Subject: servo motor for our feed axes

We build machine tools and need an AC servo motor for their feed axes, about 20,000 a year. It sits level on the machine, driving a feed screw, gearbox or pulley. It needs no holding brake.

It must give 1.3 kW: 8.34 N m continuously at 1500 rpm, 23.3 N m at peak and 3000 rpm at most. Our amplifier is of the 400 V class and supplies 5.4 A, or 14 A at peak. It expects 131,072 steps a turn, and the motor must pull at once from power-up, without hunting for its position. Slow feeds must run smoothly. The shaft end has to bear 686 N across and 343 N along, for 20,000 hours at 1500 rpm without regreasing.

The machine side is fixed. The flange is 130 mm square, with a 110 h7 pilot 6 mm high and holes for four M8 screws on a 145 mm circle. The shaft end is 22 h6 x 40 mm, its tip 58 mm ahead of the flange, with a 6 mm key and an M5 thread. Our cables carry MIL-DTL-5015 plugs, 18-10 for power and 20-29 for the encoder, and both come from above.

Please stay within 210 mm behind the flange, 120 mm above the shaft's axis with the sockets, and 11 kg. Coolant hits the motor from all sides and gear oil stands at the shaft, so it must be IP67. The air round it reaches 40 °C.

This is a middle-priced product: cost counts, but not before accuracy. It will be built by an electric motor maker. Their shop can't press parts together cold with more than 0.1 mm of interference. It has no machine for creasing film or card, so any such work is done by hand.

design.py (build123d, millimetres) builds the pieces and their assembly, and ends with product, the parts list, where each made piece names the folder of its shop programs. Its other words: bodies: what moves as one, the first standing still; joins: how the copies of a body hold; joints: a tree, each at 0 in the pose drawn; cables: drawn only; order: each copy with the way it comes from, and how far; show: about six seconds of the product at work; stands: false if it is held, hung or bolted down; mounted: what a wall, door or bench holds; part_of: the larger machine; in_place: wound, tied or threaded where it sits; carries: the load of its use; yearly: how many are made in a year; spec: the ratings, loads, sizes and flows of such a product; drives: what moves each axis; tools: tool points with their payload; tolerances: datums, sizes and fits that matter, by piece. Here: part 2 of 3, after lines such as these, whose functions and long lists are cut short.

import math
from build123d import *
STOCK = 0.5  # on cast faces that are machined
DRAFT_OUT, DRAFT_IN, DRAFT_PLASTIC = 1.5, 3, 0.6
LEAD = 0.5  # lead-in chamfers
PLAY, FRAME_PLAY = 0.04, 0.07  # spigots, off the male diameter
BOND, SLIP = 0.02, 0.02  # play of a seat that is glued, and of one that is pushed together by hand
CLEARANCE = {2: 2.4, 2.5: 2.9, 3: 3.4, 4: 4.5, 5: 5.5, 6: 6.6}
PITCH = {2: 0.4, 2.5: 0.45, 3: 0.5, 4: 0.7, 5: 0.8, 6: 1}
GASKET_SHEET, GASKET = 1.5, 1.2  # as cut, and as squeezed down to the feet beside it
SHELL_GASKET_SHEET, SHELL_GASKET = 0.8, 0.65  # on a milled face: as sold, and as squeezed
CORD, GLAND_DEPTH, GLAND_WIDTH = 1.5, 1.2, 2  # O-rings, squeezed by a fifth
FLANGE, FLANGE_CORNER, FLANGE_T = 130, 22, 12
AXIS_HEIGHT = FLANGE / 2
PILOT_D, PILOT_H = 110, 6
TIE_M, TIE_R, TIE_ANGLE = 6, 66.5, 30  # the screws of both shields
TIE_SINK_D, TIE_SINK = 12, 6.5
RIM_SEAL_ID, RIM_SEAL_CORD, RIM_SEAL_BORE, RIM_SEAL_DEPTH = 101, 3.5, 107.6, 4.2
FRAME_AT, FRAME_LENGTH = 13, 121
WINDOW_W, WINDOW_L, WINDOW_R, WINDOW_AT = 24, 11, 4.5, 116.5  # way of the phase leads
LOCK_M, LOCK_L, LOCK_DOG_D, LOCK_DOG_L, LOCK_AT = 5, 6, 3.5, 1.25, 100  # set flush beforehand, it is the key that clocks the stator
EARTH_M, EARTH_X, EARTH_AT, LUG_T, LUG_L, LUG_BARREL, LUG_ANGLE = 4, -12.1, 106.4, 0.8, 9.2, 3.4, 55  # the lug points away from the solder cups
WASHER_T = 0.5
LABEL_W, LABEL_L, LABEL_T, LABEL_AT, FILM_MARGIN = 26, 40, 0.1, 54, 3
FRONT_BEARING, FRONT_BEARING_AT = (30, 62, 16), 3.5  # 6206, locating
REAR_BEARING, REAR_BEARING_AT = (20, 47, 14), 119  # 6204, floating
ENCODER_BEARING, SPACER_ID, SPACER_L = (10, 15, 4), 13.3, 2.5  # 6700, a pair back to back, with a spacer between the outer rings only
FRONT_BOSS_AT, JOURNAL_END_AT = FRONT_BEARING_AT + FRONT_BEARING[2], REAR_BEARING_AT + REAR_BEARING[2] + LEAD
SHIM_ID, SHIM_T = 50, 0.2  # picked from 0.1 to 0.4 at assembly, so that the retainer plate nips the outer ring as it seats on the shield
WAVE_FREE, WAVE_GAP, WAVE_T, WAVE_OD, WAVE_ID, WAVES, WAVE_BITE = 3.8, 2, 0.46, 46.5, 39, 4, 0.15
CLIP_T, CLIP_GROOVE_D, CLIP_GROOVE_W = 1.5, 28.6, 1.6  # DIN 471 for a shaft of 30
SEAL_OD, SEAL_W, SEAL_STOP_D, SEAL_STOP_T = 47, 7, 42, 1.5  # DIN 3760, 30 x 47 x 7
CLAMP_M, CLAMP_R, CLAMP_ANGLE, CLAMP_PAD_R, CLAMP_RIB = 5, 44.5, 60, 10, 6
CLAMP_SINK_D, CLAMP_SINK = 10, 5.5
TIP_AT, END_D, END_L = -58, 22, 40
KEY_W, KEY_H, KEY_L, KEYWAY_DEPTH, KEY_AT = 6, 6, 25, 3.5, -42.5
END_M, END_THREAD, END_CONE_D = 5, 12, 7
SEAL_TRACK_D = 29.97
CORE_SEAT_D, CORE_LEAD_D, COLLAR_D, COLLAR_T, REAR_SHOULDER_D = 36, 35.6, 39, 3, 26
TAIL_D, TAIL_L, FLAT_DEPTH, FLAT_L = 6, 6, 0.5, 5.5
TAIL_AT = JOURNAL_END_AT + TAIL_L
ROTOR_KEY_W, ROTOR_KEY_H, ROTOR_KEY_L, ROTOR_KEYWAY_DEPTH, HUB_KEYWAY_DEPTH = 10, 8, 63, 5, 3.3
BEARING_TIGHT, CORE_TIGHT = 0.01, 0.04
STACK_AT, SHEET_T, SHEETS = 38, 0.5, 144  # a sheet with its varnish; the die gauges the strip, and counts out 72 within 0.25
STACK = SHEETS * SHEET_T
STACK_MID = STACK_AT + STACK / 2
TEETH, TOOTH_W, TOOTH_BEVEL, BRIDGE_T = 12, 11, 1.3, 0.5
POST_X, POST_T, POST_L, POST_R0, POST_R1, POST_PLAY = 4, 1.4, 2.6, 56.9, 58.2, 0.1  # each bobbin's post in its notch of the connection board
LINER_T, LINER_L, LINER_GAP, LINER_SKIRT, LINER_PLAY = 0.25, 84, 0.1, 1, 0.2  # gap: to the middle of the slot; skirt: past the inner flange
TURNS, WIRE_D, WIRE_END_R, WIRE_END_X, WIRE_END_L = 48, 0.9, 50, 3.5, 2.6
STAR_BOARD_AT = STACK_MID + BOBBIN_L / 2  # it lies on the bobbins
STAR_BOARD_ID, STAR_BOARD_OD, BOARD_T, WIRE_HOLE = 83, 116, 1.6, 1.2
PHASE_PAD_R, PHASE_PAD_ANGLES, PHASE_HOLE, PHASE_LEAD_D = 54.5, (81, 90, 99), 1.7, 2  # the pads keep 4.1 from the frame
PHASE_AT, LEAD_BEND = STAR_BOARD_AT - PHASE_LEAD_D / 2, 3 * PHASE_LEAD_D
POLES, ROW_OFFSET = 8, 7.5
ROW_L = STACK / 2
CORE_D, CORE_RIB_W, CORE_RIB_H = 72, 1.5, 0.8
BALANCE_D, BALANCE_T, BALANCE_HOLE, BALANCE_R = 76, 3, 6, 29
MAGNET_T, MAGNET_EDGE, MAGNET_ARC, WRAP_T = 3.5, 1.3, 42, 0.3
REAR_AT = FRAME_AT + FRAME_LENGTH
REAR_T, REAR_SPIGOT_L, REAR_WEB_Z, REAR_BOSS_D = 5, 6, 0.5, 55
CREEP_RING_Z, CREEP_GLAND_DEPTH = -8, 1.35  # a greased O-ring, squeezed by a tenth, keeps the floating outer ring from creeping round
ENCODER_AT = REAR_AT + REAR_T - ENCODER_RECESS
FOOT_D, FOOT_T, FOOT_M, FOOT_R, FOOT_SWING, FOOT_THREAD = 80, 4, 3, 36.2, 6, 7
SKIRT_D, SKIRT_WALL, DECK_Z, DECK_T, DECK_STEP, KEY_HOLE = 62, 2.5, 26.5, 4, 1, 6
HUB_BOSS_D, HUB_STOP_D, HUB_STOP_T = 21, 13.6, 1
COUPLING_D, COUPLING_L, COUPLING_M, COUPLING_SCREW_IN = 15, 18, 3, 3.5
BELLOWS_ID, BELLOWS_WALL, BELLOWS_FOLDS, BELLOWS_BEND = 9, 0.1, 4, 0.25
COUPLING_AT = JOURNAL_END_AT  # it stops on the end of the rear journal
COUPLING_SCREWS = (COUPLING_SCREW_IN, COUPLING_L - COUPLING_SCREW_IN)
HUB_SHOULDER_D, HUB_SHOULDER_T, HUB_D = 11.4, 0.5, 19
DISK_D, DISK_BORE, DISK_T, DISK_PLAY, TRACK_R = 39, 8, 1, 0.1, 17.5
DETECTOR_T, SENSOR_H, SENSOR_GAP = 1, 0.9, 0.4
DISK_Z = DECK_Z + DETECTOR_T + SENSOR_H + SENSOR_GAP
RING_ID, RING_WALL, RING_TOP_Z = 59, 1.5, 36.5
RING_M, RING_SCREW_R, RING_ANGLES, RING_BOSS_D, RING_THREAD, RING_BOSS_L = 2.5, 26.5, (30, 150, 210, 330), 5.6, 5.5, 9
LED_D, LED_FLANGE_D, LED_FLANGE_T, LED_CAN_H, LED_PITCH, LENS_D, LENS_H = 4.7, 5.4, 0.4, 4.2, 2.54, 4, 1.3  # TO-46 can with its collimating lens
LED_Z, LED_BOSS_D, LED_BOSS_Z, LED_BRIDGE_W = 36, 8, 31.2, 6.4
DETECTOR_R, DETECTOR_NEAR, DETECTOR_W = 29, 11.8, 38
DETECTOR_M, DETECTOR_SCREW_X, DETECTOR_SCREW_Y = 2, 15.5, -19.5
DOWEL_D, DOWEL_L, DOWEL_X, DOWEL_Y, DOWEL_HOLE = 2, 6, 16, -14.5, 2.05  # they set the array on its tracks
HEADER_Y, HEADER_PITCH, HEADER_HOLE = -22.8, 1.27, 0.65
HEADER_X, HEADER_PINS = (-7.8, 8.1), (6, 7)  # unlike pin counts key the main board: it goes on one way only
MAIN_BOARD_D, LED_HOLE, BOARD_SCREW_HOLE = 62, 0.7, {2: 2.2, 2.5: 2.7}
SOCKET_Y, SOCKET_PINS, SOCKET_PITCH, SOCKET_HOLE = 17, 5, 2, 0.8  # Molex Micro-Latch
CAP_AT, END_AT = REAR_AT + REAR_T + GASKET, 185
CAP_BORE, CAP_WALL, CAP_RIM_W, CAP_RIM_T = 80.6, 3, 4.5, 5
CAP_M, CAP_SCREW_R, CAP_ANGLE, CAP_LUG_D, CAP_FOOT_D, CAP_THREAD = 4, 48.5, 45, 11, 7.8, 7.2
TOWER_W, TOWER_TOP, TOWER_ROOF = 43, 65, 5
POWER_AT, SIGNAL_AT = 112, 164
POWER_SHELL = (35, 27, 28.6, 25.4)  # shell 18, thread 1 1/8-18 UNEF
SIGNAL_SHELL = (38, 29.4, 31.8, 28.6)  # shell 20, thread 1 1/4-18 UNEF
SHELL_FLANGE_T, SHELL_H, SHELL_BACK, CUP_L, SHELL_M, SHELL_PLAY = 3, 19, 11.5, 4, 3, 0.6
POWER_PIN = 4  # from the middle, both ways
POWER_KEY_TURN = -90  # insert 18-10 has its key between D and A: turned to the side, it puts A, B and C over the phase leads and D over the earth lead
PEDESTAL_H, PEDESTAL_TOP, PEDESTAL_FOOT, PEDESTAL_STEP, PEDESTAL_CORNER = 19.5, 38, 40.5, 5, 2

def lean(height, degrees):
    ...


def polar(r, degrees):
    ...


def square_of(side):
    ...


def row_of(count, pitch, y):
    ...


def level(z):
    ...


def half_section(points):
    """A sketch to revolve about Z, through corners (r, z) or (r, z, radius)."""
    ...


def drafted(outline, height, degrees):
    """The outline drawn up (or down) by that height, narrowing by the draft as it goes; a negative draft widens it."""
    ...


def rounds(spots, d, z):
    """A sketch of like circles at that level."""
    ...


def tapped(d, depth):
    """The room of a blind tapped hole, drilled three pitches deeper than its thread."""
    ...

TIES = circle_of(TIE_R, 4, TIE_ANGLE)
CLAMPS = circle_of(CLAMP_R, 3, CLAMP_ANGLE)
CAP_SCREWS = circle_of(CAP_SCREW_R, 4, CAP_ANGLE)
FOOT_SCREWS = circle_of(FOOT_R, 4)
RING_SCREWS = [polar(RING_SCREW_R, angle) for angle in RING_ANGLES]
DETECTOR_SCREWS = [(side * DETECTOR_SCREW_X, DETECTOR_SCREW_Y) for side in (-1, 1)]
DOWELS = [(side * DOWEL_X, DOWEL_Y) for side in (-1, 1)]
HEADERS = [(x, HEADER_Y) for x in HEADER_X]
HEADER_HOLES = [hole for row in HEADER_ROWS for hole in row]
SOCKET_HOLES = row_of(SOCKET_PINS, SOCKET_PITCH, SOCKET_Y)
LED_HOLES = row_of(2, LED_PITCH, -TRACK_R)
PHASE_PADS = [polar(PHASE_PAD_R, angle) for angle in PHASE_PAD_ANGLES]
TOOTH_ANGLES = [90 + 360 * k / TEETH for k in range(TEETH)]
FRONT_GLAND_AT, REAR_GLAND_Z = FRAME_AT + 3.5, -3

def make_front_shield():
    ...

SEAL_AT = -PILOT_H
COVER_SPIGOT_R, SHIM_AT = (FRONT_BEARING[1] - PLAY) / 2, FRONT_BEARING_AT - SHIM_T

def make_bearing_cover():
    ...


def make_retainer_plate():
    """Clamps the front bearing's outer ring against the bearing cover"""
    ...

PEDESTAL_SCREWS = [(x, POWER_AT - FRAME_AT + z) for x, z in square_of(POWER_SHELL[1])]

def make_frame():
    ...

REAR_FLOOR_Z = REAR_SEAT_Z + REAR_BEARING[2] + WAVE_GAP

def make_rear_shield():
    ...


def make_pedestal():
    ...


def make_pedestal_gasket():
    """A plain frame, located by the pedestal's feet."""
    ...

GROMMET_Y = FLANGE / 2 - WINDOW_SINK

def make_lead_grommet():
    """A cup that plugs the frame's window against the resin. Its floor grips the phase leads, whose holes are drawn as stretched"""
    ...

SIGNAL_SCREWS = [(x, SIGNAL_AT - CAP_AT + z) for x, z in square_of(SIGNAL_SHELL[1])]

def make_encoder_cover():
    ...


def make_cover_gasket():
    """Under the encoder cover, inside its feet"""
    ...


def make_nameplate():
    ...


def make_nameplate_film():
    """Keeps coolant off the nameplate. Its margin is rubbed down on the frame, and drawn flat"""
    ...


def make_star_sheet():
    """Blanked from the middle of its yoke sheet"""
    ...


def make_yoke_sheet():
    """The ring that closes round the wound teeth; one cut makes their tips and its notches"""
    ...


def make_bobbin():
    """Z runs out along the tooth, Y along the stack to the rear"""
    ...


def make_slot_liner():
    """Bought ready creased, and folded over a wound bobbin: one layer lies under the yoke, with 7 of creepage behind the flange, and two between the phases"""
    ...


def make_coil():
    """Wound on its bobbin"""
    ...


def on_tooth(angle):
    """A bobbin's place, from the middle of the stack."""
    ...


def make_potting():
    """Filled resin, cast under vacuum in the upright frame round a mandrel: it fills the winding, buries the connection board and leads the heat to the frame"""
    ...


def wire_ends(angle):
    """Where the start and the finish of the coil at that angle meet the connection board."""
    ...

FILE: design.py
def make_connection_board():
    """Joins the coils in star and takes the phase leads"""
    with BuildPart() as board:
        with BuildSketch():
            Circle(STAR_BOARD_OD / 2)
            Circle(STAR_BOARD_ID / 2, mode=Mode.SUBTRACT)
            with Locations([end for angle in TOOTH_ANGLES for end in wire_ends(angle)]):
                Circle(WIRE_HOLE / 2, mode=Mode.SUBTRACT)
            with Locations(PHASE_PADS):
                Circle(PHASE_HOLE / 2, mode=Mode.SUBTRACT)
            with PolarLocations(POST_R0 - POST_PLAY, TEETH):  # notches of the bobbins' posts, which centre and clock it
                with Locations((0, POST_X)):
                    RectangleRounded(POST_L, POST_T + 2 * POST_PLAY, 0.5, align=(Align.MIN, Align.CENTER), mode=Mode.SUBTRACT)
        extrude(amount=BOARD_T)
    return board.part


# ================================================================ Rotor

END_R, TRACK_RADIUS = (END_D - 0.01) / 2, SEAL_TRACK_D / 2
FRONT_JOURNAL_R, REAR_JOURNAL_R, CORE_SEAT_R = (FRONT_BEARING[0] + BEARING_TIGHT) / 2, (REAR_BEARING[0] + BEARING_TIGHT) / 2, (CORE_SEAT_D + CORE_TIGHT) / 2
SHOULDER_AT, COLLAR_AT = TIP_AT + END_L, STACK_AT + STACK + BALANCE_T
CLIP_GROOVE_AT = FRONT_BEARING_AT - CLIP_GROOVE_W
SHAFT_FRONT = [(END_R - 2 * LEAD, TIP_AT), (END_R, TIP_AT + 2 * LEAD), (END_R, SHOULDER_AT, 0.8), (TRACK_RADIUS - 2 * LEAD, SHOULDER_AT), (TRACK_RADIUS, SHOULDER_AT + 4 * LEAD),
               (TRACK_RADIUS, CLIP_GROOVE_AT), (FRONT_JOURNAL_R, FRONT_BEARING_AT), (FRONT_JOURNAL_R, FRONT_BOSS_AT), (CORE_LEAD_D / 2 - LEAD, FRONT_BOSS_AT), (CORE_LEAD_D / 2, FRONT_BOSS_AT + LEAD),
               (CORE_LEAD_D / 2, STACK_AT - BALANCE_T - 2 * LEAD), (CORE_SEAT_R, STACK_AT - BALANCE_T), (CORE_SEAT_R, COLLAR_AT), (COLLAR_D / 2, COLLAR_AT), (COLLAR_D / 2, COLLAR_AT + COLLAR_T)]
TAIL_R, FLAT_Y = (TAIL_D - SLIP) / 2, TAIL_D / 2 - FLAT_DEPTH
SHAFT_REAR = [(TAIL_R - 0.3, TAIL_AT), (TAIL_R, TAIL_AT - 0.3), (TAIL_R, JOURNAL_END_AT), (REAR_JOURNAL_R - LEAD, JOURNAL_END_AT), (REAR_JOURNAL_R, JOURNAL_END_AT - LEAD),
              (REAR_JOURNAL_R, REAR_BEARING_AT), (REAR_SHOULDER_D / 2, REAR_BEARING_AT), (REAR_SHOULDER_D / 2, COLLAR_AT + COLLAR_T), (COLLAR_D / 2, COLLAR_AT + COLLAR_T)]


def make_shaft():
    with BuildPart() as shaft:
        revolve(half_section([(0, TIP_AT)] + SHAFT_FRONT + SHAFT_REAR[-2::-1] + [(0, TAIL_AT)]), Axis.Z)
        with BuildSketch(level(CLIP_GROOVE_AT)):  # circlip groove
            Circle(FRONT_BEARING[0])
            Circle(CLIP_GROOVE_D / 2, mode=Mode.SUBTRACT)
        extrude(amount=CLIP_GROOVE_W, mode=Mode.SUBTRACT)
        # Keyway and tapped centre
        with BuildSketch(Plane.XZ.offset(KEYWAY_DEPTH - END_D / 2)):
            with Locations((0, KEY_AT)):
                SlotOverall(KEY_L, KEY_W, rotation=90)
        extrude(amount=-KEY_H, mode=Mode.SUBTRACT)
        with Locations(Location((0, 0, TIP_AT), (180, 0, 0))):
            add(tapped(END_M, END_THREAD), mode=Mode.SUBTRACT)
            CounterSinkHole(END_M / 2, END_CONE_D / 2, END_THREAD, 60)
        # Keyway of the cores, and the flat that drives the encoder
        with BuildSketch(Plane.XZ.offset(ROTOR_KEYWAY_DEPTH - CORE_SEAT_D / 2)):
            with Locations((0, STACK_MID)):
                SlotOverall(ROTOR_KEY_L, ROTOR_KEY_W, rotation=90)
        extrude(amount=-ROTOR_KEY_H, mode=Mode.SUBTRACT)
        with Locations((0, FLAT_Y + TAIL_D / 2, TAIL_AT)):
            Box(TAIL_D, TAIL_D, 2 * FLAT_L, mode=Mode.SUBTRACT)
    return shaft.part


FIRST_POLE = 90 + ROW_OFFSET / 2  # the second core is turned end for end, which offsets its row
ROWS = [Pos(0, 0, ROW_L / 2), Pos(0, 0, -ROW_L / 2) * Rot(0, 180, 0)]
MAGNET_PLACES = [row * Rot(0, 0, FIRST_POLE + 360 * k / POLES) for row in ROWS for k in range(POLES)]


def core_section(bore):
    with BuildSketch() as section:
        Circle(CORE_D / 2)
        with PolarLocations(CORE_D / 2, POLES, FIRST_POLE + 180 / POLES):  # ribs that space the magnets
            RectangleRounded(2 * CORE_RIB_H, CORE_RIB_W, 0.3)
        Circle(bore / 2, mode=Mode.SUBTRACT)
        RectangleRounded(ROTOR_KEY_W + 0.1, CORE_SEAT_D / 2 + HUB_KEYWAY_DEPTH, 0.3, align=(Align.CENTER, Align.MIN), mode=Mode.SUBTRACT)
    return section.sketch


def make_rotor_core():
    """Carries one row of magnets"""
    with BuildPart() as core:
        extrude(core_section(CORE_SEAT_D), amount=ROW_L / 2, both=True)
        for way in (1, -1):
            revolve(half_section([(0, way * ROW_L / 2), (CORE_SEAT_D / 2 + LEAD, way * ROW_L / 2), (CORE_SEAT_D / 2 - LEAD, way * (ROW_L / 2 - 2 * LEAD)), (0, way * (ROW_L / 2 - 2 * LEAD))]), Axis.Z, mode=Mode.SUBTRACT)
    return core.part


def make_balance_disc():
    """Non-magnetic; it closes the row of magnets, and its holes take balancing putty"""
    with BuildPart() as disc:
        with BuildSketch():
            Circle(BALANCE_D / 2)
            with PolarLocations(BALANCE_R, POLES):
                Circle(BALANCE_HOLE / 2, mode=Mode.SUBTRACT)
        extrude(amount=BALANCE_T)
        with Locations((0, 0, BALANCE_T)):
            CounterSinkHole(CORE_SEAT_D / 2, CORE_SEAT_D / 2 + LEAD, counter_sink_angle=90)
    return disc.part


def make_magnet():
    """Crowned, for a sinusoidal field"""
    inner, edge, half = CORE_D / 2, CORE_D / 2 + MAGNET_EDGE, MAGNET_ARC / 2
    with BuildPart() as magnet:
        with BuildSketch():
            with BuildLine():
                ThreePointArc(polar(edge, -half), (inner + MAGNET_T, 0), polar(edge, half))
                Line(polar(edge, half), polar(inner, half))
                ThreePointArc(polar(inner, half), (inner, 0), polar(inner, -half))
                Line(polar(inner, -half), polar(edge, -half))
            make_face()
        extrude(amount=ROW_L / 2, both=True)
    return magnet.part


def make_tube(bore, outside, length):
    with BuildPart() as tube:
        with BuildSketch():
            Circle(outside / 2)
            Circle(bore / 2, mode=Mode.SUBTRACT)
        extrude(amount=length)
    return tube.part


def make_magnet_wrap():
    """Glass tape that holds the magnets at speed"""
    with BuildPart() as wrap:
        Cylinder(CORE_D / 2 + MAGNET_T + WRAP_T, STACK)
        Cylinder(CORE_D / 2 + MAGNET_EDGE - 0.3, STACK, mode=Mode.SUBTRACT)
        with Locations(MAGNET_PLACES):
            add(make_magnet(), mode=Mode.SUBTRACT)
    return wrap.part


# ================================================================ Encoder

RING_OD = RING_ID + 2 * RING_WALL
HUB_SEAT_Z = DECK_Z - 2 * ENCODER_BEARING[2] - SPACER_L
HUB_BOSS_Z, KEY_HOLE_Z = HUB_SEAT_Z - HUB_STOP_T, COUPLING_AT + COUPLING_SCREWS[1] - ENCODER_AT
HOUSING_FOOT = [((FOOT_D - PLAY) / 2 - 0.3, 0), ((FOOT_D - PLAY) / 2, 0.3), ((FOOT_D - PLAY) / 2, FOOT_T + 1)]
HOUSING_DECK = [(RING_ID / 2 - 0.4, DECK_Z), (RING_ID / 2 - 0.1, DECK_Z - 0.3), (RING_ID / 2 - 0.1, DECK_Z - DECK_STEP), (SKIRT_D / 2 + 1, DECK_Z - DECK_STEP)]
HUB_SEAT_R = (ENCODER_BEARING[1] + BOND) / 2
HOUSING_SEAT = [(HUB_SEAT_R + 0.3, DECK_Z), (HUB_SEAT_R, DECK_Z - 0.3), (HUB_SEAT_R, HUB_SEAT_Z), (HUB_STOP_D / 2, HUB_SEAT_Z), (HUB_STOP_D / 2, HUB_BOSS_Z)]


def encoder_housing_casting():
    top, under, inner = DECK_Z + STOCK, DECK_Z - DECK_T, SKIRT_D / 2 - SKIRT_WALL
    seat, stop = ENCODER_BEARING[1] / 2 - STOCK, HUB_STOP_D / 2 - STOCK
    with BuildPart() as casting:
        revolve(half_section([
            (inner + lean(under + STOCK, DRAFT_OUT), -STOCK), (FOOT_D / 2 + STOCK, -STOCK), (FOOT_D / 2 + STOCK - lean(FOOT_T + STOCK, DRAFT_OUT), FOOT_T),
            (SKIRT_D / 2 + lean(top - FOOT_T, DRAFT_OUT), FOOT_T, 1), (SKIRT_D / 2, top), (seat, top), (seat - lean(top - HUB_SEAT_Z, DRAFT_OUT), HUB_SEAT_Z + STOCK),
            (stop, HUB_SEAT_Z + STOCK), (stop - lean(HUB_STOP_T + STOCK, DRAFT_IN), HUB_BOSS_Z), (HUB_BOSS_D / 2, HUB_BOSS_Z),
            (HUB_BOSS_D / 2 + lean(under - HUB_BOSS_Z, DRAFT_IN), under, 1.5), (inner, under, 1)]), Axis.Z)
        # Bosses of the dust ring's screws
        add(drafted(rounds(RING_SCREWS, RING_BOSS_D + 1, DECK_Z - RING_BOSS_L), RING_BOSS_L - DECK_T + 1, -DRAFT_IN))
    return casting.part


def make_encoder_housing():
    """Mount, deck and bearing boss in one; its slots let it be phased to the rotor"""
    with BuildPart() as housing:
        add(encoder_housing_casting())
        revolve(half_section([(HUB_STOP_D / 2, 0)] + HOUSING_FOOT + HOUSING_DECK[::-1] + HOUSING_SEAT[:-1]), Axis.Z, mode=Mode.INTERSECT)
        with BuildSketch():
            for k in range(len(FOOT_SCREWS)):
                with BuildLine(mode=Mode.PRIVATE) as path:
                    CenterArc((0, 0), FOOT_R, 90 * k - FOOT_SWING, 2 * FOOT_SWING)
                SlotArc(path.edges()[0], CLEARANCE[FOOT_M])
        extrude(amount=FOOT_T, dir=(0, 0, 1), mode=Mode.SUBTRACT)
        with Locations([(x, y, DECK_Z) for x, y in RING_SCREWS]):
            add(tapped(RING_M, RING_THREAD), mode=Mode.SUBTRACT)
        with Locations([(x, y, DECK_Z) for x, y in DETECTOR_SCREWS]):
            Hole(DETECTOR_M / 2, DECK_T + 1)
        with Locations([(x, y, DECK_Z) for x, y in DOWELS]):
            Hole(DOWEL_D / 2, DECK_T + 1)
        with Locations(Plane((0, SKIRT_D / 2, KEY_HOLE_Z), z_dir=(0, 1, 0))):  # way of the key to the coupling's rear screw, which is already in its thread
            Hole(KEY_HOLE / 2, 2 * SKIRT_WALL)
    return housing.part


HUB_FRONT_Z = COUPLING_AT + COUPLING_L - TAIL_L - ENCODER_AT
HUB_JOURNAL_R, HUB_SPIGOT_R = (ENCODER_BEARING[0] - BOND) / 2, (DISK_BORE - DISK_PLAY) / 2
HUB_END_Z = DISK_Z + DISK_T + LEAD
HUB_FRONT = [(TAIL_R - 0.3, HUB_FRONT_Z), (TAIL_R, HUB_FRONT_Z + 0.3), (TAIL_R, HUB_BOSS_Z), (HUB_JOURNAL_R - LEAD, HUB_BOSS_Z), (HUB_JOURNAL_R, HUB_BOSS_Z + LEAD), (HUB_JOURNAL_R, DECK_Z),
             (HUB_SHOULDER_D / 2, DECK_Z), (HUB_SHOULDER_D / 2, DECK_Z + HUB_SHOULDER_T), (HUB_D / 2, DECK_Z + HUB_SHOULDER_T), (HUB_D / 2, DISK_Z)]
HUB_REAR = [(HUB_SPIGOT_R - 0.3, HUB_END_Z), (HUB_SPIGOT_R, HUB_END_Z - 0.3), (HUB_SPIGOT_R, DISK_Z), (HUB_D / 2, DISK_Z)]


def make_encoder_shaft():
    """Carries the code disk, whose index is set to the flat when it is glued"""
    with BuildPart() as shaft:
        revolve(half_section([(0, HUB_FRONT_Z)] + HUB_FRONT + HUB_REAR[-2::-1] + [(0, HUB_END_Z)]), Axis.Z)
        with Locations((0, FLAT_Y + TAIL_D / 2, HUB_FRONT_Z)):
            Box(TAIL_D, TAIL_D, 2 * FLAT_L, mode=Mode.SUBTRACT)
    return shaft.part


def make_code_disk():
    """Glass, its chrome toward the array: 2048 lines, an index, and tracks of one sine and cosine a turn, which give the rotor's angle at rest"""
    with BuildPart() as disk:
        add(make_tube(DISK_BORE, DISK_D, DISK_T))
        chamfer(disk.edges().filter_by(GeomType.CIRCLE).group_by(SortBy.RADIUS)[0], 0.2)
    return disk.part


def make_bearing_spacer():
    """Holds the outer rings of the encoder's bearings apart, so that a push on the inner ring passes through the balls"""
    return make_tube(SPACER_ID, ENCODER_BEARING[1] - PLAY, SPACER_L)


def make_dust_ring():
    """Closes the gap between housing and main board, and holds the light source"""
    height = RING_TOP_Z - DECK_Z + DECK_STEP
    with BuildPart() as ring:
        revolve(half_section([(RING_ID / 2, DECK_Z - DECK_STEP), (RING_OD / 2 - lean(height, DRAFT_PLASTIC), DECK_Z - DECK_STEP), (RING_OD / 2, RING_TOP_Z), (RING_ID / 2 - lean(height, DRAFT_PLASTIC), RING_TOP_Z)]), Axis.Z)
        with BuildSketch(level(RING_TOP_Z), mode=Mode.PRIVATE) as bosses:  # tied to the wall
            with Locations([Location(screw, angle) for screw, angle in zip(RING_SCREWS, RING_ANGLES)]):
                Circle(RING_BOSS_D / 2)
                Rectangle(RING_ID / 2 + 0.3 - RING_SCREW_R, RING_BOSS_D - 1.6, align=(Align.MIN, Align.CENTER))
        add(drafted(bosses.sketch, DECK_Z - RING_TOP_Z, DRAFT_PLASTIC))
        with BuildSketch(level(RING_TOP_Z)):  # bridge to the light source, between the headers
            with Locations((0, -TRACK_R)):
                Rectangle(LED_BRIDGE_W, RING_OD / 2 - TRACK_R, align=(Align.CENTER, Align.MAX))
            Circle(RING_ID / 2 + RING_WALL / 2, mode=Mode.INTERSECT)
        extrude(amount=-RING_WALL)
        add(drafted(rounds([(0, -TRACK_R)], LED_BOSS_D, RING_TOP_Z), LED_BOSS_Z - RING_TOP_Z, DRAFT_PLASTIC))
        with Locations((0, -TRACK_R, RING_TOP_Z)):
            CounterBoreHole((LED_D + 0.1) / 2, (LED_FLANGE_D + 0.3) / 2, RING_TOP_Z - LED_Z + LED_FLANGE_T)
        add(drafted(rounds(RING_SCREWS, CLEARANCE[RING_M], RING_TOP_Z), DECK_Z - RING_TOP_Z, DRAFT_PLASTIC), mode=Mode.SUBTRACT)
    return ring.part


def make_detector_board():
    """Carries the photodiode array under the disk"""
    with BuildPart() as board:
        with BuildSketch() as outline:
            Circle(DETECTOR_R)
            with Locations((0, -DETECTOR_NEAR)):
                Rectangle(DETECTOR_W, DETECTOR_R, align=(Align.CENTER, Align.MAX), mode=Mode.INTERSECT)
            with Locations(DETECTOR_SCREWS):
                Circle(BOARD_SCREW_HOLE[DETECTOR_M] / 2, mode=Mode.SUBTRACT)
            with Locations(DOWELS):
                Circle(DOWEL_HOLE / 2, mode=Mode.SUBTRACT)
        extrude(amount=DETECTOR_T)
    return board.part


def make_main_board():
    """Works out the angle and sends it"""
    with BuildPart() as board:
        with BuildSketch():
            Circle(MAIN_BOARD_D / 2)
            for spots, d in ((RING_SCREWS, BOARD_SCREW_HOLE[RING_M]), (HEADER_HOLES, HEADER_HOLE), (SOCKET_HOLES, SOCKET_HOLE), (LED_HOLES, LED_HOLE)):
                with Locations(spots):
                    Circle(d / 2, mode=Mode.SUBTRACT)
        extrude(amount=BOARD_T)
    return board.part


# ================================================================ Bought parts

def make_socket_screw(d, length):
    """ISO 4762"""
    head, key = {3: (5.5, 2.5), 4: (7, 3), 5: (8.5, 4), 6: (10, 5)}[d]
    with BuildPart() as screw:
        revolve(half_section([(0, -length), (0.4 * d, -length), (d / 2, 0.1 * d - length), (d / 2, 0), (head / 2, 0), (head / 2, 0.9 * d), (head / 2 - 0.1 * d, d), (0, d)]), Axis.Z)
        with BuildSketch(level(d)):
            RegularPolygon(key / 2, 6, major_radius=False)
        extrude(amount=-0.55 * d, mode=Mode.SUBTRACT)
    return screw.part


def make_pan_screw(d, length):
    """ISO 7045"""
    head, height = {2: (4, 1.6), 2.5: (5, 2.1), 3: (5.6, 2.4), 4: (8, 3.1)}[d]
    with BuildPart() as screw:
        revolve(half_section([(0, -length), (0.4 * d, -length), (d / 2, 0.1 * d - length), (d / 2, 0), (head / 2, 0), (head / 2, height, 0.55 * height), (0, height)]), Axis.Z)
        with BuildSketch(level(height)):
            Rectangle(0.55 * head, 0.13 * head)
            Rectangle(0.13 * head, 0.55 * head)
        extrude(amount=-0.6 * height, mode=Mode.SUBTRACT)
    return screw.part


def make_set_screw(d, length, dog_d=0, dog_l=0):
    """ISO 4026, or with a dog point ISO 4028."""
    point = [(dog_d / 2, -length), (dog_d / 2, dog_l - length), (d / 2, dog_l - length)] if dog_l else [(0.38 * d, -length), (d / 2, 0.12 * d - length)]
    with BuildPart() as screw:
        revolve(half_section([(0, -length), *point, (d / 2, 0), (0, 0)]), Axis.Z)
        with BuildSketch():
            RegularPolygon(d / 4, 6, major_radius=False)
        extrude(amount=-0.6 * d, mode=Mode.SUBTRACT)
    return screw.part


def make_dowel(d, length):
    """ISO 2338"""
    with BuildPart() as pin:
        with BuildSketch():
            Circle(d / 2)
        extrude(amount=length)
        chamfer(pin.edges().filter_by(GeomType.CIRCLE), 0.1 * d)
    return pin.part


def bellows_section(inset):
    """Half section of the bellows between the coupling's hubs: its outside, or with the wall as inset its hollow."""
    end, root, crest = COUPLING_L - TAIL_L, BELLOWS_ID / 2 + BELLOWS_WALL - inset, COUPLING_D / 2 - inset
    pitch = (end - TAIL_L) / BELLOWS_FOLDS
    half = pitch / 4 + BELLOWS_WALL / 2 - inset
    fold = [(root, -half, BELLOWS_BEND + inset - BELLOWS_WALL / 2), (crest, -half, BELLOWS_BEND - inset + BELLOWS_WALL / 2)]
    fold += [(r, -z, radius) for r, z, radius in fold[::-1]]
    folds = [(r, TAIL_L + (k + 0.5) * pitch + z, radius) for k in range(BELLOWS_FOLDS) for r, z, radius in fold]
    return half_section([(0, TAIL_L), (root, TAIL_L), *folds, (root, end), (0, end)])


def make_coupling():
    """Metal bellows between two hubs: without backlash, and so soft endwise and sideways that it spares the encoder's bearings"""
    with BuildPart() as coupling:
        with Locations((0, 0, 0), (0, 0, COUPLING_L - TAIL_L)):
            add(make_tube(TAIL_D, COUPLING_D, TAIL_L))
        chamfer(coupling.edges().filter_by(GeomType.CIRCLE).group_by(SortBy.RADIUS)[0], LEAD)
        revolve(bellows_section(0), Axis.Z)
        revolve(bellows_section(BELLOWS_WALL), Axis.Z, mode=Mode.SUBTRACT)
        with Locations([Plane((0, COUPLING_D / 2, z), z_dir=(0, 1, 0)) for z in COUPLING_SCREWS]):
            Hole(COUPLING_M / 2, COUPLING_D / 2)
    return coupling.part


def race_d(bearing):
    return round(bearing[0] + 0.32 * (bearing[1] - bearing[0]), 1)


def make_inner_ring(bearing):
    return make_tube(bearing[0], race_d(bearing), bearing[2])

def make_outer_ring(bearing):
    """The outer ring with balls and seals, which stand back from its faces."""
    bore, outside, width = bearing
    inner, lip = race_d(bearing) / 2 + 0.05, outside / 2 - 0.08 * (outside - bore) - 0.4
    with BuildPart() as ring:
        revolve(half_section([(inner, 0.3), (lip, 0.3), (lip, 0), (outside / 2, 0), (outside / 2, width), (lip, width), (lip, width - 0.3), (inner, width - 0.3)]), Axis.Z)
    return ring.part


def make_o_ring(bore, cord=CORD):
    with BuildPart() as ring:
        Torus((bore + cord) / 2, cord / 2)
    return ring.part


def make_oil_seal():
    """DIN 3760 A. Its open, sprung side faces the front, so that the machine's oil wets the lip and pressure from outside closes it."""
    shaft, rim, web, edge = FRONT_BEARING[0] / 2, SEAL_OD / 2, SEAL_W - 2, 2.2
    with BuildPart() as seal:
        revolve(half_section([(rim + 0.04, 0), (rim + 0.04, SEAL_W - 0.6), (rim - 0.4, SEAL_W), (shaft + 1, SEAL_W), (shaft + 1, web), (shaft - 0.25, edge), (shaft + 0.9, 1),
                              (shaft + 2.4, 1), (shaft + 2.4, web), (rim - 1.6, web), (rim - 1.6, 0)]), Axis.Z)
        with Locations((0, 0, edge + 0.4)):  # garter spring
            Torus(shaft + 2.6, 0.8)
    return seal.part


def make_circlip():
    """DIN 471"""
    bore = CLIP_GROOVE_D / 2
    with BuildPart() as clip:
        with BuildSketch():
            with Locations((0, -0.7)):
                Circle(bore + 2.8)
            with Locations(row_of(2, 6.5, bore + 2)):
                Circle(2.6)
                Circle(1, mode=Mode.SUBTRACT)
            Circle(bore, mode=Mode.SUBTRACT)
            Rectangle(2, 2 * bore, align=(Align.CENTER, Align.MIN), mode=Mode.SUBTRACT)
        extrude(amount=CLIP_T)
    return clip.part


def make_wave_washer():
    """Pressed from its free height to the gap, and drawn a little into both faces: it preloads both bearings."""
    swing, steps = (WAVE_GAP - WAVE_T) / 2 + WAVE_BITE, 8 * WAVES
    crests = [Edge.make_spline([Vector(*polar(d / 2, 360 * k / steps), swing * math.cos(2 * math.pi * WAVES * k / steps) - WAVE_T / 2) for k in range(steps)], periodic=True) for d in (WAVE_ID, WAVE_OD)]
    with BuildPart() as washer:
        add(Solid.extrude(Face.make_surface_from_curves(*crests), (0, 0, WAVE_T)))
    return washer.part


def make_key(width, height, length):
    """DIN 6885, along Y."""
    with BuildPart() as key:
        with BuildSketch():
            SlotOverall(length, width, rotation=90)
        extrude(amount=height)
        chamfer(key.faces().sort_by(Axis.Z)[-1].edges(), 0.3)
    return key.part


def shell_flange(shell):
    with BuildSketch() as flange:
        RectangleRounded(shell[0], shell[0], 4)
        with Locations(square_of(shell[1])):
            Circle(CLEARANCE[SHELL_M] / 2 - 0.1, mode=Mode.SUBTRACT)
    return flange.sketch


def make_receptacle(shell, pins, pin_d):
    """Box receptacle: threaded shell, key, pins and solder cups."""
    crest, top, pitch = shell[2] / 2, SHELL_FLANGE_T + SHELL_H, 25.4 / 18
    thread = [point for k in range(11) for point in ((crest - 0.7, top - 1.2 - k * pitch), (crest, top - 1.2 - (k + 0.4) * pitch), (crest, top - 1.2 - (k + 0.6) * pitch))]
    with BuildPart() as receptacle:
        extrude(shell_flange(shell), amount=SHELL_FLANGE_T)
        revolve(half_section([(0, -SHELL_BACK), (0, SHELL_FLANGE_T + 4), (crest - 2.2, SHELL_FLANGE_T + 4), (crest - 2.2, top), (crest - 1, top), *thread,
                              (crest - 0.7, top - 1.2 - 11 * pitch), (crest - 0.7, 1), (shell[3] / 2, 1), (shell[3] / 2, -SHELL_BACK)]), Axis.Z)
        with Locations((0, crest - 2.2, SHELL_FLANGE_T + SHELL_H / 2)):
            Box(1.6, 2, SHELL_H - 2)
        with BuildSketch(level(-SHELL_BACK - CUP_L)):
            with Locations(pins):
                Circle(pin_d / 2)
        extrude(amount=SHELL_BACK + CUP_L + top - 3)
        fillet(receptacle.edges().filter_by(GeomType.CIRCLE).filter_by_position(Axis.Z, top - 3.01, top - 2.99).filter_by(lambda e: e.radius < pin_d), 0.4 * pin_d)
    return receptacle.part


def make_receptacle_gasket(shell, thickness):
    with BuildPart() as gasket:
        extrude(shell_flange(shell), amount=thickness / 2, both=True)
        Hole(shell[2] / 2)
    return gasket.part


def make_earth_lug():
    """Ring terminal, its barrel along X."""
    with BuildPart() as lug:
        with BuildSketch():
            Circle(4)
            Rectangle(LUG_L - 1, LUG_BARREL - 0.8, align=(Align.MIN, Align.CENTER))
            Circle(2.15, mode=Mode.SUBTRACT)
        extrude(amount=LUG_T)
        with Locations((LUG_L - 2.2, 0, LUG_BARREL / 2 + 0.2)):
            Cylinder(LUG_BARREL / 2, 4.4, rotation=(0, 90, 0))
    return lug.part


def make_led():
    """A point source at the focus of its glass lens."""
    lens_r = (LENS_H ** 2 + LENS_D ** 2 / 4) / (2 * LENS_H)
    with BuildPart() as led:
        with Locations((0, 0, LED_CAN_H + LENS_H - lens_r)):
            Sphere(lens_r)
        revolve(half_section([(0, 0), (LED_FLANGE_D / 2, 0), (LED_FLANGE_D / 2, LED_FLANGE_T), (LED_D / 2, LED_FLANGE_T), (LED_D / 2, LED_CAN_H, 0.2), (0, LED_CAN_H)]), Axis.Z)
        with BuildSketch():
            with Locations(row_of(2, LED_PITCH, 0)):
                Circle(0.45 / 2)
        extrude(amount=-4)
    return led.part


def make_header(pins):
    """Stands on the detector board and reaches through the main board."""
    with BuildPart() as header:
        Box(pins * HEADER_PITCH, 2.1, 2.5, align=(Align.CENTER, Align.CENTER, Align.MIN))
        with BuildSketch():
            with Locations(row_of(pins, HEADER_PITCH, 0)):
                Rectangle(0.4, 0.4)
        extrude(amount=RING_TOP_Z + BOARD_T + 1 - DECK_Z - DETECTOR_T)
    return header.part


SOCKET_W, SOCKET_H, SOCKET_MOUTH, PLUG_L = SOCKET_PINS * SOCKET_PITCH + 2, 4.2, 6, 6.9


def plug_section(play):
    """The keyed outline that plug and socket share, across Y."""
    with BuildSketch(Plane.XZ) as section:
        with Locations((0, SOCKET_H / 2 - 0.3)):
            Rectangle(SOCKET_W - 1.4 + play, SOCKET_H - 1.8 + play)
        with Locations((0, SOCKET_H - 1)):
            Rectangle(SOCKET_W / 2 + play, 1 + play)
    return section.sketch


def make_lead_socket():
    """Molex Micro-Latch, side entry, its mouth toward Y."""
    with BuildPart() as socket:
        with Locations((0, -1.3, 0)):
            Box(SOCKET_W, SOCKET_MOUTH + 1.3, SOCKET_H, align=(Align.CENTER, Align.MIN, Align.MIN))
        extrude(Pos(0, 1.5, 0) * plug_section(0), amount=SOCKET_MOUTH, dir=(0, 1, 0), mode=Mode.SUBTRACT)
        with BuildSketch():
            with Locations(row_of(SOCKET_PINS, SOCKET_PITCH, 0)):
                Rectangle(0.5, 0.5)
        extrude(amount=-3.4)
    return socket.part


def make_lead_plug():
    with BuildPart() as plug:
        extrude(plug_section(0), amount=PLUG_L, dir=(0, 1, 0))
    return plug.part


# ================================================================ Assembly

MOTOR = Plane((0, 0, AXIS_HEIGHT), x_dir=(-1, 0, 0), z_dir=(0, 1, 0)).location
FORWARD, UPWARD = Rot(180, 0, 0), Rot(-90, 0, 0)
PEDESTAL_Y = FLANGE / 2 + GASKET
POWER_Y, SIGNAL_Y = PEDESTAL_Y + PEDESTAL_H + GASKET, TOWER_TOP + SHELL_GASKET
GASKET_BITE = (GASKET_SHEET - GASKET) / 2
POWER_PINS = square_of(2 * POWER_PIN)
# Insert 20-29: on the mating face each ring is lettered clockwise from the key
SIGNAL_PINS = {letter: polar(r, 90 - 360 * k / len(ring)) for r, ring in ((9.6, "ABCDEFGHJKLM"), (4.6, "NPRST")) for k, letter in enumerate(ring)}


def at(z, x=0, y=0):
    """A place on the motor: z behind the flange face, x and y from the axis."""
    return MOTOR * Pos(x, y, z)


if __name__ == "__main__":
    star_sheet, yoke_sheet, bobbin, coil, core, magnet = make_star_sheet(), make_yoke_sheet(), make_bobbin(), make_coil(), make_rotor_core(), make_magnet()
    balance_disc, frame_ring, small_inner, small_outer = make_balance_disc(), make_o_ring(118), make_inner_ring(ENCODER_BEARING), make_outer_ring(ENCODER_BEARING)
    tie_screw, clamp_screw = make_socket_screw(TIE_M, 20), make_socket_screw(CLAMP_M, 25)
    rear_screw, cap_screw, foot_screw = make_socket_screw(TIE_M, 16), make_socket_screw(CAP_M, 12), make_socket_screw(FOOT_M, 10)
    power_screw, signal_screw, ring_screw, detector_screw = make_pan_screw(SHELL_M, 30), make_pan_screw(SHELL_M, 10), make_pan_screw(RING_M, 16), make_pan_screw(DETECTOR_M, 5)
    coupling_screw, foot_washer = make_set_screw(COUPLING_M, 5), make_tube(3.2, 7, WASHER_T)
    liner, dowel = make_slot_liner(), make_dowel(DOWEL_D, DOWEL_L)
    hub_bearings = [at(ENCODER_AT + z) for z in (HUB_SEAT_Z, DECK_Z - ENCODER_BEARING[2])]
    assembly = Compound(children=[
        at(FRAME_AT) * make_frame(),  # Frame-1
        at(0) * make_front_shield(),  # Front shield-1
        at(0) * make_bearing_cover(),  # Bearing cover-1
        at(FRONT_BOSS_AT) * make_retainer_plate(),  # Retainer plate-1
        at(REAR_AT) * make_rear_shield(),  # Rear shield-1
        at(SEAL_AT) * make_oil_seal(),  # Oil seal-1
        at(RIM_SEAL_CORD / 2 - PILOT_H) * make_o_ring(RIM_SEAL_ID, RIM_SEAL_CORD),  # Cover O-ring-1
        at(REAR_AT + CREEP_RING_Z) * make_o_ring(REAR_BEARING[1]),  # Bearing O-ring-1
        *[at(z) * frame_ring for z in (FRONT_GLAND_AT, REAR_AT + REAR_GLAND_Z)],  # Frame O-ring
        *[at(TIE_SINK, x, y) * FORWARD * tie_screw for x, y in TIES],  # Front shield screw
        *[at(SEAL_AT + CLAMP_SINK, x, y) * FORWARD * clamp_screw for x, y in CLAMPS],  # Bearing cover screw
        *[at(REAR_AT + REAR_T, x, y) * rear_screw for x, y in TIES],  # Rear shield screw
        at(LABEL_AT, 0, FLANGE / 2) * UPWARD * make_nameplate(),  # Nameplate-1
        at(LABEL_AT, 0, FLANGE / 2 + LABEL_T) * UPWARD * make_nameplate_film(),  # Nameplate film-1
        *[at(STACK_AT + k * SHEET_T) * star_sheet for k in range(SHEETS)],  # Stator star sheet
        *[at(STACK_AT + k * SHEET_T) * yoke_sheet for k in range(SHEETS)],  # Stator yoke sheet
        *[at(STACK_MID) * on_tooth(angle) * bobbin for angle in TOOTH_ANGLES],  # Bobbin
        *[at(STACK_MID) * on_tooth(angle) * coil for angle in TOOTH_ANGLES],  # Stator coil
        *[at(STACK_MID) * on_tooth(angle) * liner for angle in TOOTH_ANGLES],  # Slot liner
        at(LOCK_AT, 0, FLANGE / 2) * UPWARD * make_set_screw(LOCK_M, LOCK_L, LOCK_DOG_D, LOCK_DOG_L),  # Stator lock screw-1
        at(STACK_MID) * make_potting(),  # Stator potting-1
        at(STAR_BOARD_AT) * make_connection_board(),  # Connection board-1
        at(0) * make_shaft(),  # Shaft-1
        at(KEY_AT, 0, END_D / 2 - KEYWAY_DEPTH) * UPWARD * make_key(KEY_W, KEY_H, KEY_L),  # Shaft key-1
        at(STACK_MID, 0, CORE_SEAT_D / 2 - ROTOR_KEYWAY_DEPTH) * UPWARD * make_key(ROTOR_KEY_W, ROTOR_KEY_H, ROTOR_KEY_L),  # Rotor key-1
        *[at(STACK_MID) * row * core for row in ROWS],  # Rotor core
        *[at(z) * balance_disc for z in (STACK_AT + STACK, STACK_AT - BALANCE_T)],  # Balance disc
        *[at(STACK_MID) * place * magnet for place in MAGNET_PLACES],  # Magnet
        at(STACK_MID) * make_magnet_wrap(),  # Magnet wrap-1
        at(FRONT_BEARING_AT) * make_inner_ring(FRONT_BEARING),  # Front bearing inner ring-1
        at(FRONT_BEARING_AT) * make_outer_ring(FRONT_BEARING),  # Front bearing outer ring-1
        at(SHIM_AT) * make_tube(SHIM_ID, FRONT_BEARING[1] - 0.1, SHIM_T),  # Bearing shim-1
        at(FRONT_BEARING_AT - CLIP_T) * make_circlip(),  # Circlip-1
        at(REAR_BEARING_AT) * make_inner_ring(REAR_BEARING),  # Rear bearing inner ring-1
        at(REAR_BEARING_AT) * make_outer_ring(REAR_BEARING),  # Rear bearing outer ring-1
        at(REAR_AT + REAR_FLOOR_Z - WAVE_GAP / 2) * make_wave_washer(),  # Wave washer-1
        at(WINDOW_AT, 0, GROMMET_Y) * UPWARD * make_lead_grommet(),  # Lead grommet-1
        at(POWER_AT, 0, FLANGE / 2 - GASKET_BITE) * UPWARD * make_pedestal_gasket(),  # Pedestal gasket-1
        at(POWER_AT, 0, PEDESTAL_Y) * UPWARD * make_pedestal(),  # Pedestal-1
        at(POWER_AT, 0, POWER_Y - GASKET / 2) * UPWARD * make_receptacle_gasket(POWER_SHELL, GASKET_SHEET),  # Power receptacle gasket-1
        at(POWER_AT, 0, POWER_Y) * UPWARD * Rot(0, 0, POWER_KEY_TURN) * make_receptacle(POWER_SHELL, POWER_PINS, 2.4),  # Power receptacle-1
        *[at(FRAME_AT + z, x, POWER_Y + SHELL_FLANGE_T) * UPWARD * power_screw for x, z in PEDESTAL_SCREWS],  # Pedestal screw
        at(EARTH_AT, EARTH_X, FLANGE / 2) * UPWARD * Rot(0, 0, LUG_ANGLE) * make_earth_lug(),  # Earth lug-1
        at(EARTH_AT, EARTH_X, FLANGE / 2 + LUG_T) * UPWARD * make_tube(4.3, 8, WASHER_T),  # Earth washer-1
        at(EARTH_AT, EARTH_X, FLANGE / 2 + LUG_T + WASHER_T) * UPWARD * make_pan_screw(EARTH_M, 6),  # Earth screw-1
        at(COUPLING_AT) * make_coupling(),  # Encoder coupling-1
        *[at(COUPLING_AT + z, 0, FLAT_Y + 5) * UPWARD * coupling_screw for z in COUPLING_SCREWS],  # Coupling screw
        at(ENCODER_AT) * make_encoder_housing(),  # Encoder housing-1
        *[at(ENCODER_AT + FOOT_T, x, y) * foot_washer for x, y in FOOT_SCREWS],  # Encoder washer
        *[at(ENCODER_AT + FOOT_T + WASHER_T, x, y) * foot_screw for x, y in FOOT_SCREWS],  # Encoder screw
        *[place * small_inner for place in hub_bearings],  # Encoder bearing inner ring
        *[place * small_outer for place in hub_bearings],  # Encoder bearing outer ring
        at(ENCODER_AT + HUB_SEAT_Z + ENCODER_BEARING[2]) * make_bearing_spacer(),  # Encoder bearing spacer-1
        at(ENCODER_AT) * make_encoder_shaft(),  # Encoder shaft-1
        at(ENCODER_AT + DISK_Z) * make_code_disk(),  # Code disk-1
        at(ENCODER_AT + DECK_Z) * make_detector_board(),  # Detector board-1
        *[at(ENCODER_AT + DECK_Z + DETECTOR_T, x, y) * detector_screw for x, y in DETECTOR_SCREWS],  # Detector screw
        *[at(ENCODER_AT + DECK_Z - DECK_T, x, y) * dowel for x, y in DOWELS],  # Detector dowel
        at(ENCODER_AT + DECK_Z + DETECTOR_T, *HEADERS[0]) * make_header(HEADER_PINS[0]),  # Board header-1
        at(ENCODER_AT + DECK_Z + DETECTOR_T, *HEADERS[1]) * make_header(HEADER_PINS[1]),  # Long board header-1
        at(ENCODER_AT) * make_dust_ring(),  # Dust ring-1
        at(ENCODER_AT + LED_Z, 0, -TRACK_R) * FORWARD * make_led(),  # Encoder LED-1
        at(ENCODER_AT + RING_TOP_Z) * make_main_board(),  # Encoder main board-1
        *[at(ENCODER_AT + RING_TOP_Z + BOARD_T, x, y) * ring_screw for x, y in RING_SCREWS],  # Main board screw
        at(ENCODER_AT + RING_TOP_Z + BOARD_T, 0, SOCKET_Y) * make_lead_socket(),  # Lead socket-1
        at(ENCODER_AT + RING_TOP_Z + BOARD_T, 0, SOCKET_Y + 1.5) * make_lead_plug(),  # Lead plug-1
        at(CAP_AT - GASKET - GASKET_BITE) * make_cover_gasket(),  # Cover gasket-1
        at(CAP_AT) * make_encoder_cover(),  # Encoder cover-1
        *[at(CAP_AT + CAP_RIM_T, x, y) * cap_screw for x, y in CAP_SCREWS],  # Encoder cover screw
        at(SIGNAL_AT, 0, SIGNAL_Y - SHELL_GASKET / 2) * UPWARD * make_receptacle_gasket(SIGNAL_SHELL, SHELL_GASKET_SHEET),  # Encoder receptacle gasket-1
        at(SIGNAL_AT, 0, SIGNAL_Y) * UPWARD * make_receptacle(SIGNAL_SHELL, list(SIGNAL_PINS.values()), 1.6),  # Encoder receptacle-1
        *[at(CAP_AT + z, x, SIGNAL_Y + SHELL_FLANGE_T) * UPWARD * signal_screw for x, z in SIGNAL_SCREWS],  # Encoder receptacle screw
    ])


def names(piece, count):
    return [f"{piece}-{k + 1}" for k in range(count)]


def spot(z, x, y):
    """A point on the motor, in the product's frame."""
    return [-x, z, AXIS_HEIGHT + y]


def made(folder, material, finish):
    return {"folder": folder, "material": material, "finish": finish}


def bought(name, material, finish, **more):
    return {"bought": name, "material": material, "finish": finish, **more}


def screw(name, finish="blackened steel"):
    return {"bought": name, "finish": finish}


def male(d, length):
    return [{"male": True, "d": d, "pitch": PITCH[d], "from": [0, 0, 0], "to": [0, 0, -length]}]


def sealing_screw(head, d, length):
    """For holes that lead into the sealed housing."""
    return bought(f"sealing {head} screw M{d}x{length}, O-ring under the head, locking patch", "steel", "blackened steel", threads=male(d, length))


def limits(r, z, nominal, fit, **more):
    """A round face of that radius, held to a fit on its nominal size."""
    return {"at": [r, 0, z], "size": [round(nominal + limit - 2 * r, 3) for limit in fit], **more}


def put(copies, way, travel):
    return {"put": [copies] if isinstance(copies, str) else copies, "from": way, "travel": travel}


def stacked(sheets, way):
    return [put(sheet, way, 5) for sheet in sheets]


FRONT, REAR, TOP = [0, -1, 0], [0, 1, 0], [0, 0, 1]
STARS, YOKES = names("Stator star sheet", SHEETS), names("Stator yoke sheet", SHEETS)
BOBBINS, COILS, LINERS, MAGNETS = names("Bobbin", TEETH), names("Stator coil", TEETH), names("Slot liner", TEETH), names("Magnet", 2 * POLES)
HUB_INNERS, HUB_OUTERS = names("Encoder bearing inner ring", 2), names("Encoder bearing outer ring", 2)
BOARD_HEADERS = ["Board header-1", "Long board header-1"]
BLACK, RUBBER = "#1f2124 paint", "black rubber"


def radial(angle):
    x, y = polar(1, angle)
    return [-x, 0, y]


def lead(d, finish, *points):
    return {"d": d, "finish": finish, "through": [["stator", spot(*place), way] for place, way in points]}


CUP_Y, SIGNAL_CUP_Y = POWER_Y - SHELL_BACK - CUP_L, SIGNAL_Y - SHELL_BACK - CUP_L
PLUG_Z, PLUG_Y = ENCODER_AT + RING_TOP_Z + BOARD_T + SOCKET_H / 2, SOCKET_Y + 1.5 + PLUG_L
LOOP_AT, LOOP_Y, LOOP_R = 154, 36, 4
# From way 1 of the plug: +5 V, 0 V, data, inverted data, frame ground; each with its pin, and the radius of its loop, so that the cores cross at different heights
SIGNAL_CORES = (("red plastic", "H", LOOP_R), ("black plastic", "G", LOOP_R), ("blue plastic", "C", LOOP_R), ("white plastic", "D", LOOP_R + 1), ("green plastic", "J", LOOP_R - 1))
PHASE_CUPS = [(POWER_PIN, POWER_AT + POWER_PIN), (-POWER_PIN, POWER_AT + POWER_PIN), (-POWER_PIN, POWER_AT - POWER_PIN)]
EARTH_CUP_AT, LUG_END = POWER_AT - POWER_PIN, polar(LUG_L, LUG_ANGLE)


def phase_lead(colour, pad, cup):
    """From its pad straight into the grommet's floor, then in two like bends to its solder cup."""
    (x, y), (dx, dz), rise = pad, (cup[0] - pad[0], cup[1] - PHASE_AT), 2 * LEAD_BEND
    offset = math.hypot(dx, dz)
    up, aside = polar(1, 2 * math.degrees(math.atan2(offset, rise)))
    return lead(PHASE_LEAD_D, colour, ((PHASE_AT, x, y), TOP), ((PHASE_AT, x, CUP_Y - rise), TOP),
                ((PHASE_AT + dz / 2, x + dx / 2, CUP_Y - rise / 2), [-aside * dx / offset, aside * dz / offset, up]), ((cup[1], cup[0], CUP_Y), TOP))


def signal_lead(x, colour, pin, loop_r):
    """From its way of the plug round the loop, across if its solder cup lies to the side."""
    (cup_x, cup_y), top = SIGNAL_PINS[pin], LOOP_Y + 2 * loop_r
    cup_at, side = SIGNAL_AT - cup_y, math.copysign(1, cup_x - x)
    across = [((cup_at - LOOP_R, x, top), REAR), ((cup_at, x + side * LOOP_R, top), [-side, 0, 0])] if abs(cup_x - x) > LOOP_R else []
    return lead(1, colour, ((PLUG_Z, x, PLUG_Y), TOP), ((PLUG_Z - LOOP_R, x, LOOP_Y), FRONT), ((LOOP_AT, x, LOOP_Y), FRONT), ((LOOP_AT - loop_r, x, LOOP_Y + loop_r), TOP),
                ((LOOP_AT, x, top), REAR), *across, ((cup_at, cup_x, SIGNAL_CUP_Y), TOP))


product = {
    "name": "AC servo motor 1.3 kW, 400 V, flange 130",
    "yearly": 20000,
    "part_of": "feed axis of a machine tool",
    "stands": False,
    "mounted": ["Front shield-1"],
    "pieces": {
        "Frame": made("frame", "aluminium 6063-T6", BLACK),
        "Front shield": made("front_shield", "aluminium A380", "aluminium"),
        "Bearing cover": made("bearing_cover", "aluminium A380", "aluminium"),
        "Retainer plate": made("retainer_plate", "mild steel S235", "zinc steel"),
        "Rear shield": made("rear_shield", "aluminium A380", BLACK),
        "Pedestal": made("pedestal", "aluminium A380", BLACK),
        "Pedestal gasket": made("pedestal_gasket", "rubber NBR", RUBBER),
        "Lead grommet": made("lead_grommet", "silicone", RUBBER),
        "Encoder cover": made("encoder_cover", "aluminium A380", BLACK),
        "Cover gasket": made("cover_gasket", "rubber NBR", RUBBER),
        "Nameplate": made("nameplate", "PET", "#d6d4d6 plastic"),
        "Nameplate film": made("nameplate_film", "PET", "clear"),
        "Stator star sheet": made("star_sheet", "electrical steel M400-50A", "steel"),
        "Stator yoke sheet": made("yoke_sheet", "electrical steel M400-50A", "steel"),
        "Bobbin": made("bobbin", "PBT-GF30 V0", "#e8e2cf plastic"),
        "Connection board": made("connection_board", "FR4", "green plastic"),
        "Shaft": made("shaft", "steel C45", "steel"),
        "Rotor core": made("rotor_core", "sintered steel", "steel"),
        "Balance disc": made("balance_disc", "stainless steel 304", "stainless steel"),
        "Encoder housing": made("encoder_housing", "aluminium A380", "aluminium"),
        "Encoder shaft": made("encoder_shaft", "stainless steel 303", "stainless steel"),
        "Encoder bearing spacer": made("bearing_spacer", "stainless steel 303", "stainless steel"),
        "Dust ring": made("dust_ring", "PBT-GF30", "black plastic"),
        "Detector board": made("detector_board", "FR4", "green plastic"),
        "Encoder main board": made("main_board", "FR4", "green plastic"),
        "Stator coil": bought(f"enamelled copper wire {WIRE_D} mm, class F, {TURNS} turns", "copper", "copper", grams=56),
        "Slot liner": bought(f"slot liner to drawing, cut and ready creased, PET film faced with aramid paper on both sides (NMN, class F), {LINER_T} thick", "PET", "#efe9d6 plastic", flexible=True),
        "Stator potting": bought("filled epoxy resin for vacuum potting, class F", "epoxy resin", "#3a3632 plastic", grams=210),
        "Magnet": bought("arc magnet NdFeB N42SH, nickel-plated", "neodymium", "nickel", grams=20.5),
        "Magnet wrap": bought("glass-fibre banding tape 0.3 mm, with epoxy that fills the gaps between the magnets", "glass fibre", "#cfc79a plastic", grams=33),
        "Shaft key": bought("parallel key DIN 6885 6 x 6 x 25", "steel C45", "steel"),
        "Rotor key": bought("parallel key DIN 6885 10 x 8 x 63", "steel C45", "steel"),
        "Front bearing inner ring": bought("ball bearing 6206-2RS, 30 x 62 x 16", "bearing steel 100Cr6", "steel", grams=60),
        "Front bearing outer ring": bought("ball bearing 6206-2RS, 30 x 62 x 16", "bearing steel 100Cr6", "steel", grams=140),
        "Rear bearing inner ring": {"bought": "BEARING 6204"},
        "Rear bearing outer ring": {"bought": "BEARING 6204"},
        "Encoder bearing inner ring": bought("ball bearing 6700-ZZ, 10 x 15 x 4", "bearing steel 100Cr6", "steel", grams=0.7),
        "Encoder bearing outer ring": bought("ball bearing 6700-ZZ, 10 x 15 x 4", "bearing steel 100Cr6", "steel", grams=1.2),
        "Bearing shim": bought("shim ring DIN 988 50 x 62 x 0.2", "steel", "steel"),
        "Encoder coupling": bought("metal bellows coupling 15 x 18, bores 6 and 6, 1 N m; 0.3 endwise at 30 N/mm, 0.1 sideways at 175 N/mm", "stainless steel 304", "stainless steel",
                                   threads=[{"male": False, "d": COUPLING_M, "pitch": PITCH[COUPLING_M], "from": [0, COUPLING_D / 2, z], "to": [0, TAIL_D / 2, z]} for z in COUPLING_SCREWS]),
        "Circlip": bought("circlip DIN 471 30 x 1.5", "spring steel", "blackened steel", flexible=True),
        "Wave washer": bought(f"wave spring washer for bearing 6204, {WAVE_OD} x {WAVE_ID} x {WAVE_T}, free height {WAVE_FREE}, 130 N at {WAVE_GAP}", "spring steel", "blackened steel", flexible=True),
        "Oil seal": bought("radial shaft seal DIN 3760 A 30 x 47 x 7 NBR", "rubber NBR", RUBBER, grams=12),
        "Cover O-ring": {"bought": "ORING 101x3.5", "material": "rubber NBR", "finish": RUBBER},
        "Bearing O-ring": {"bought": "ORING 47x1.5", "material": "rubber NBR"},
        "Frame O-ring": {"bought": "ORING 118x1.5", "material": "rubber NBR"},
        "Power receptacle": bought("receptacle CE05-2A18-10PD, sealed to IP67, 4 pins, 500 V 23 A, earth pin D bonded to the shell", "aluminium", "#25292c paint", grams=32),
        "Power receptacle gasket": bought(f"flange gasket for MIL-DTL-5015 shell 18, {GASKET_SHEET} thick", "rubber NBR", RUBBER),
        "Encoder receptacle": bought("receptacle MS3102E20-29P, sealed to IP67, 17 pins", "aluminium", "#25292c paint", grams=42),
        "Encoder receptacle gasket": bought("flange gasket MS52000 for shell 20", "rubber NBR", RUBBER),
        "Earth lug": bought("ring terminal M4, 1.25 mm2", "copper", "tin"),
        "Earth washer": bought("toothed lock washer DIN 6797 A 4.3", "spring steel", "zinc steel"),
        "Code disk": bought("glass code disk 39 x 8 x 1 for iC-PD3948: 2048 lines, index, C and D tracks, centring ring", "glass", "clear", grams=2.9),
        "Encoder LED": bought("collimated point-source LED for encoders, 850 nm, 50 mA, TO-46 with lens, beam 4 mm within 1 degree, 125 C", "steel", "nickel", grams=0.3),
        "Board header": bought("pin header 1 x 6, pitch 1.27, surface mount", "brass", "black plastic", grams=0.2),
        "Long board header": bought("pin header 1 x 7, pitch 1.27, surface mount, pin 1 right", "brass", "black plastic", grams=0.23),
        "Lead socket": bought("socket Molex Micro-Latch 53254-0570, 5 ways, keyed, 105 C", "PA6", "white plastic", grams=0.4),
        "Lead plug": bought("plug Molex Micro-Latch 51065-0500, 5 ways, keyed, 105 C", "PA6", "white plastic", grams=0.3),
        "Detector dowel": {"bought": "ISO2338 2x6"},
        # All screws but the earth screw and the stator's lock screw go in with thread locker
        "Front shield screw": screw("ISO4762 M6x20"),
        "Rear shield screw": screw("ISO4762 M6x16"),
        "Bearing cover screw": sealing_screw("socket cap", CLAMP_M, 25),
        "Encoder cover screw": screw("ISO4762 M4x12"),
        "Encoder screw": screw("ISO4762 M3x10"),
        "Pedestal screw": sealing_screw("pan head", SHELL_M, 30),
        "Encoder receptacle screw": sealing_screw("pan head", SHELL_M, 10),
        "Encoder washer": screw("ISO7089 M3", "zinc steel"),
        "Coupling screw": screw("ISO4026 M3x5"),
        "Stator lock screw": bought("dog-point set screw ISO 4028 M5x6", "steel", "blackened steel", threads=male(LOCK_M, LOCK_L - LOCK_DOG_L)),
        "Earth screw": screw("ISO7045 M4x6", "zinc steel"),
        "Main board screw": screw("ISO7045 M2.5x16", "zinc steel"),
        "Detector screw": screw("ISO7045 M2x5", "zinc steel"),
    },
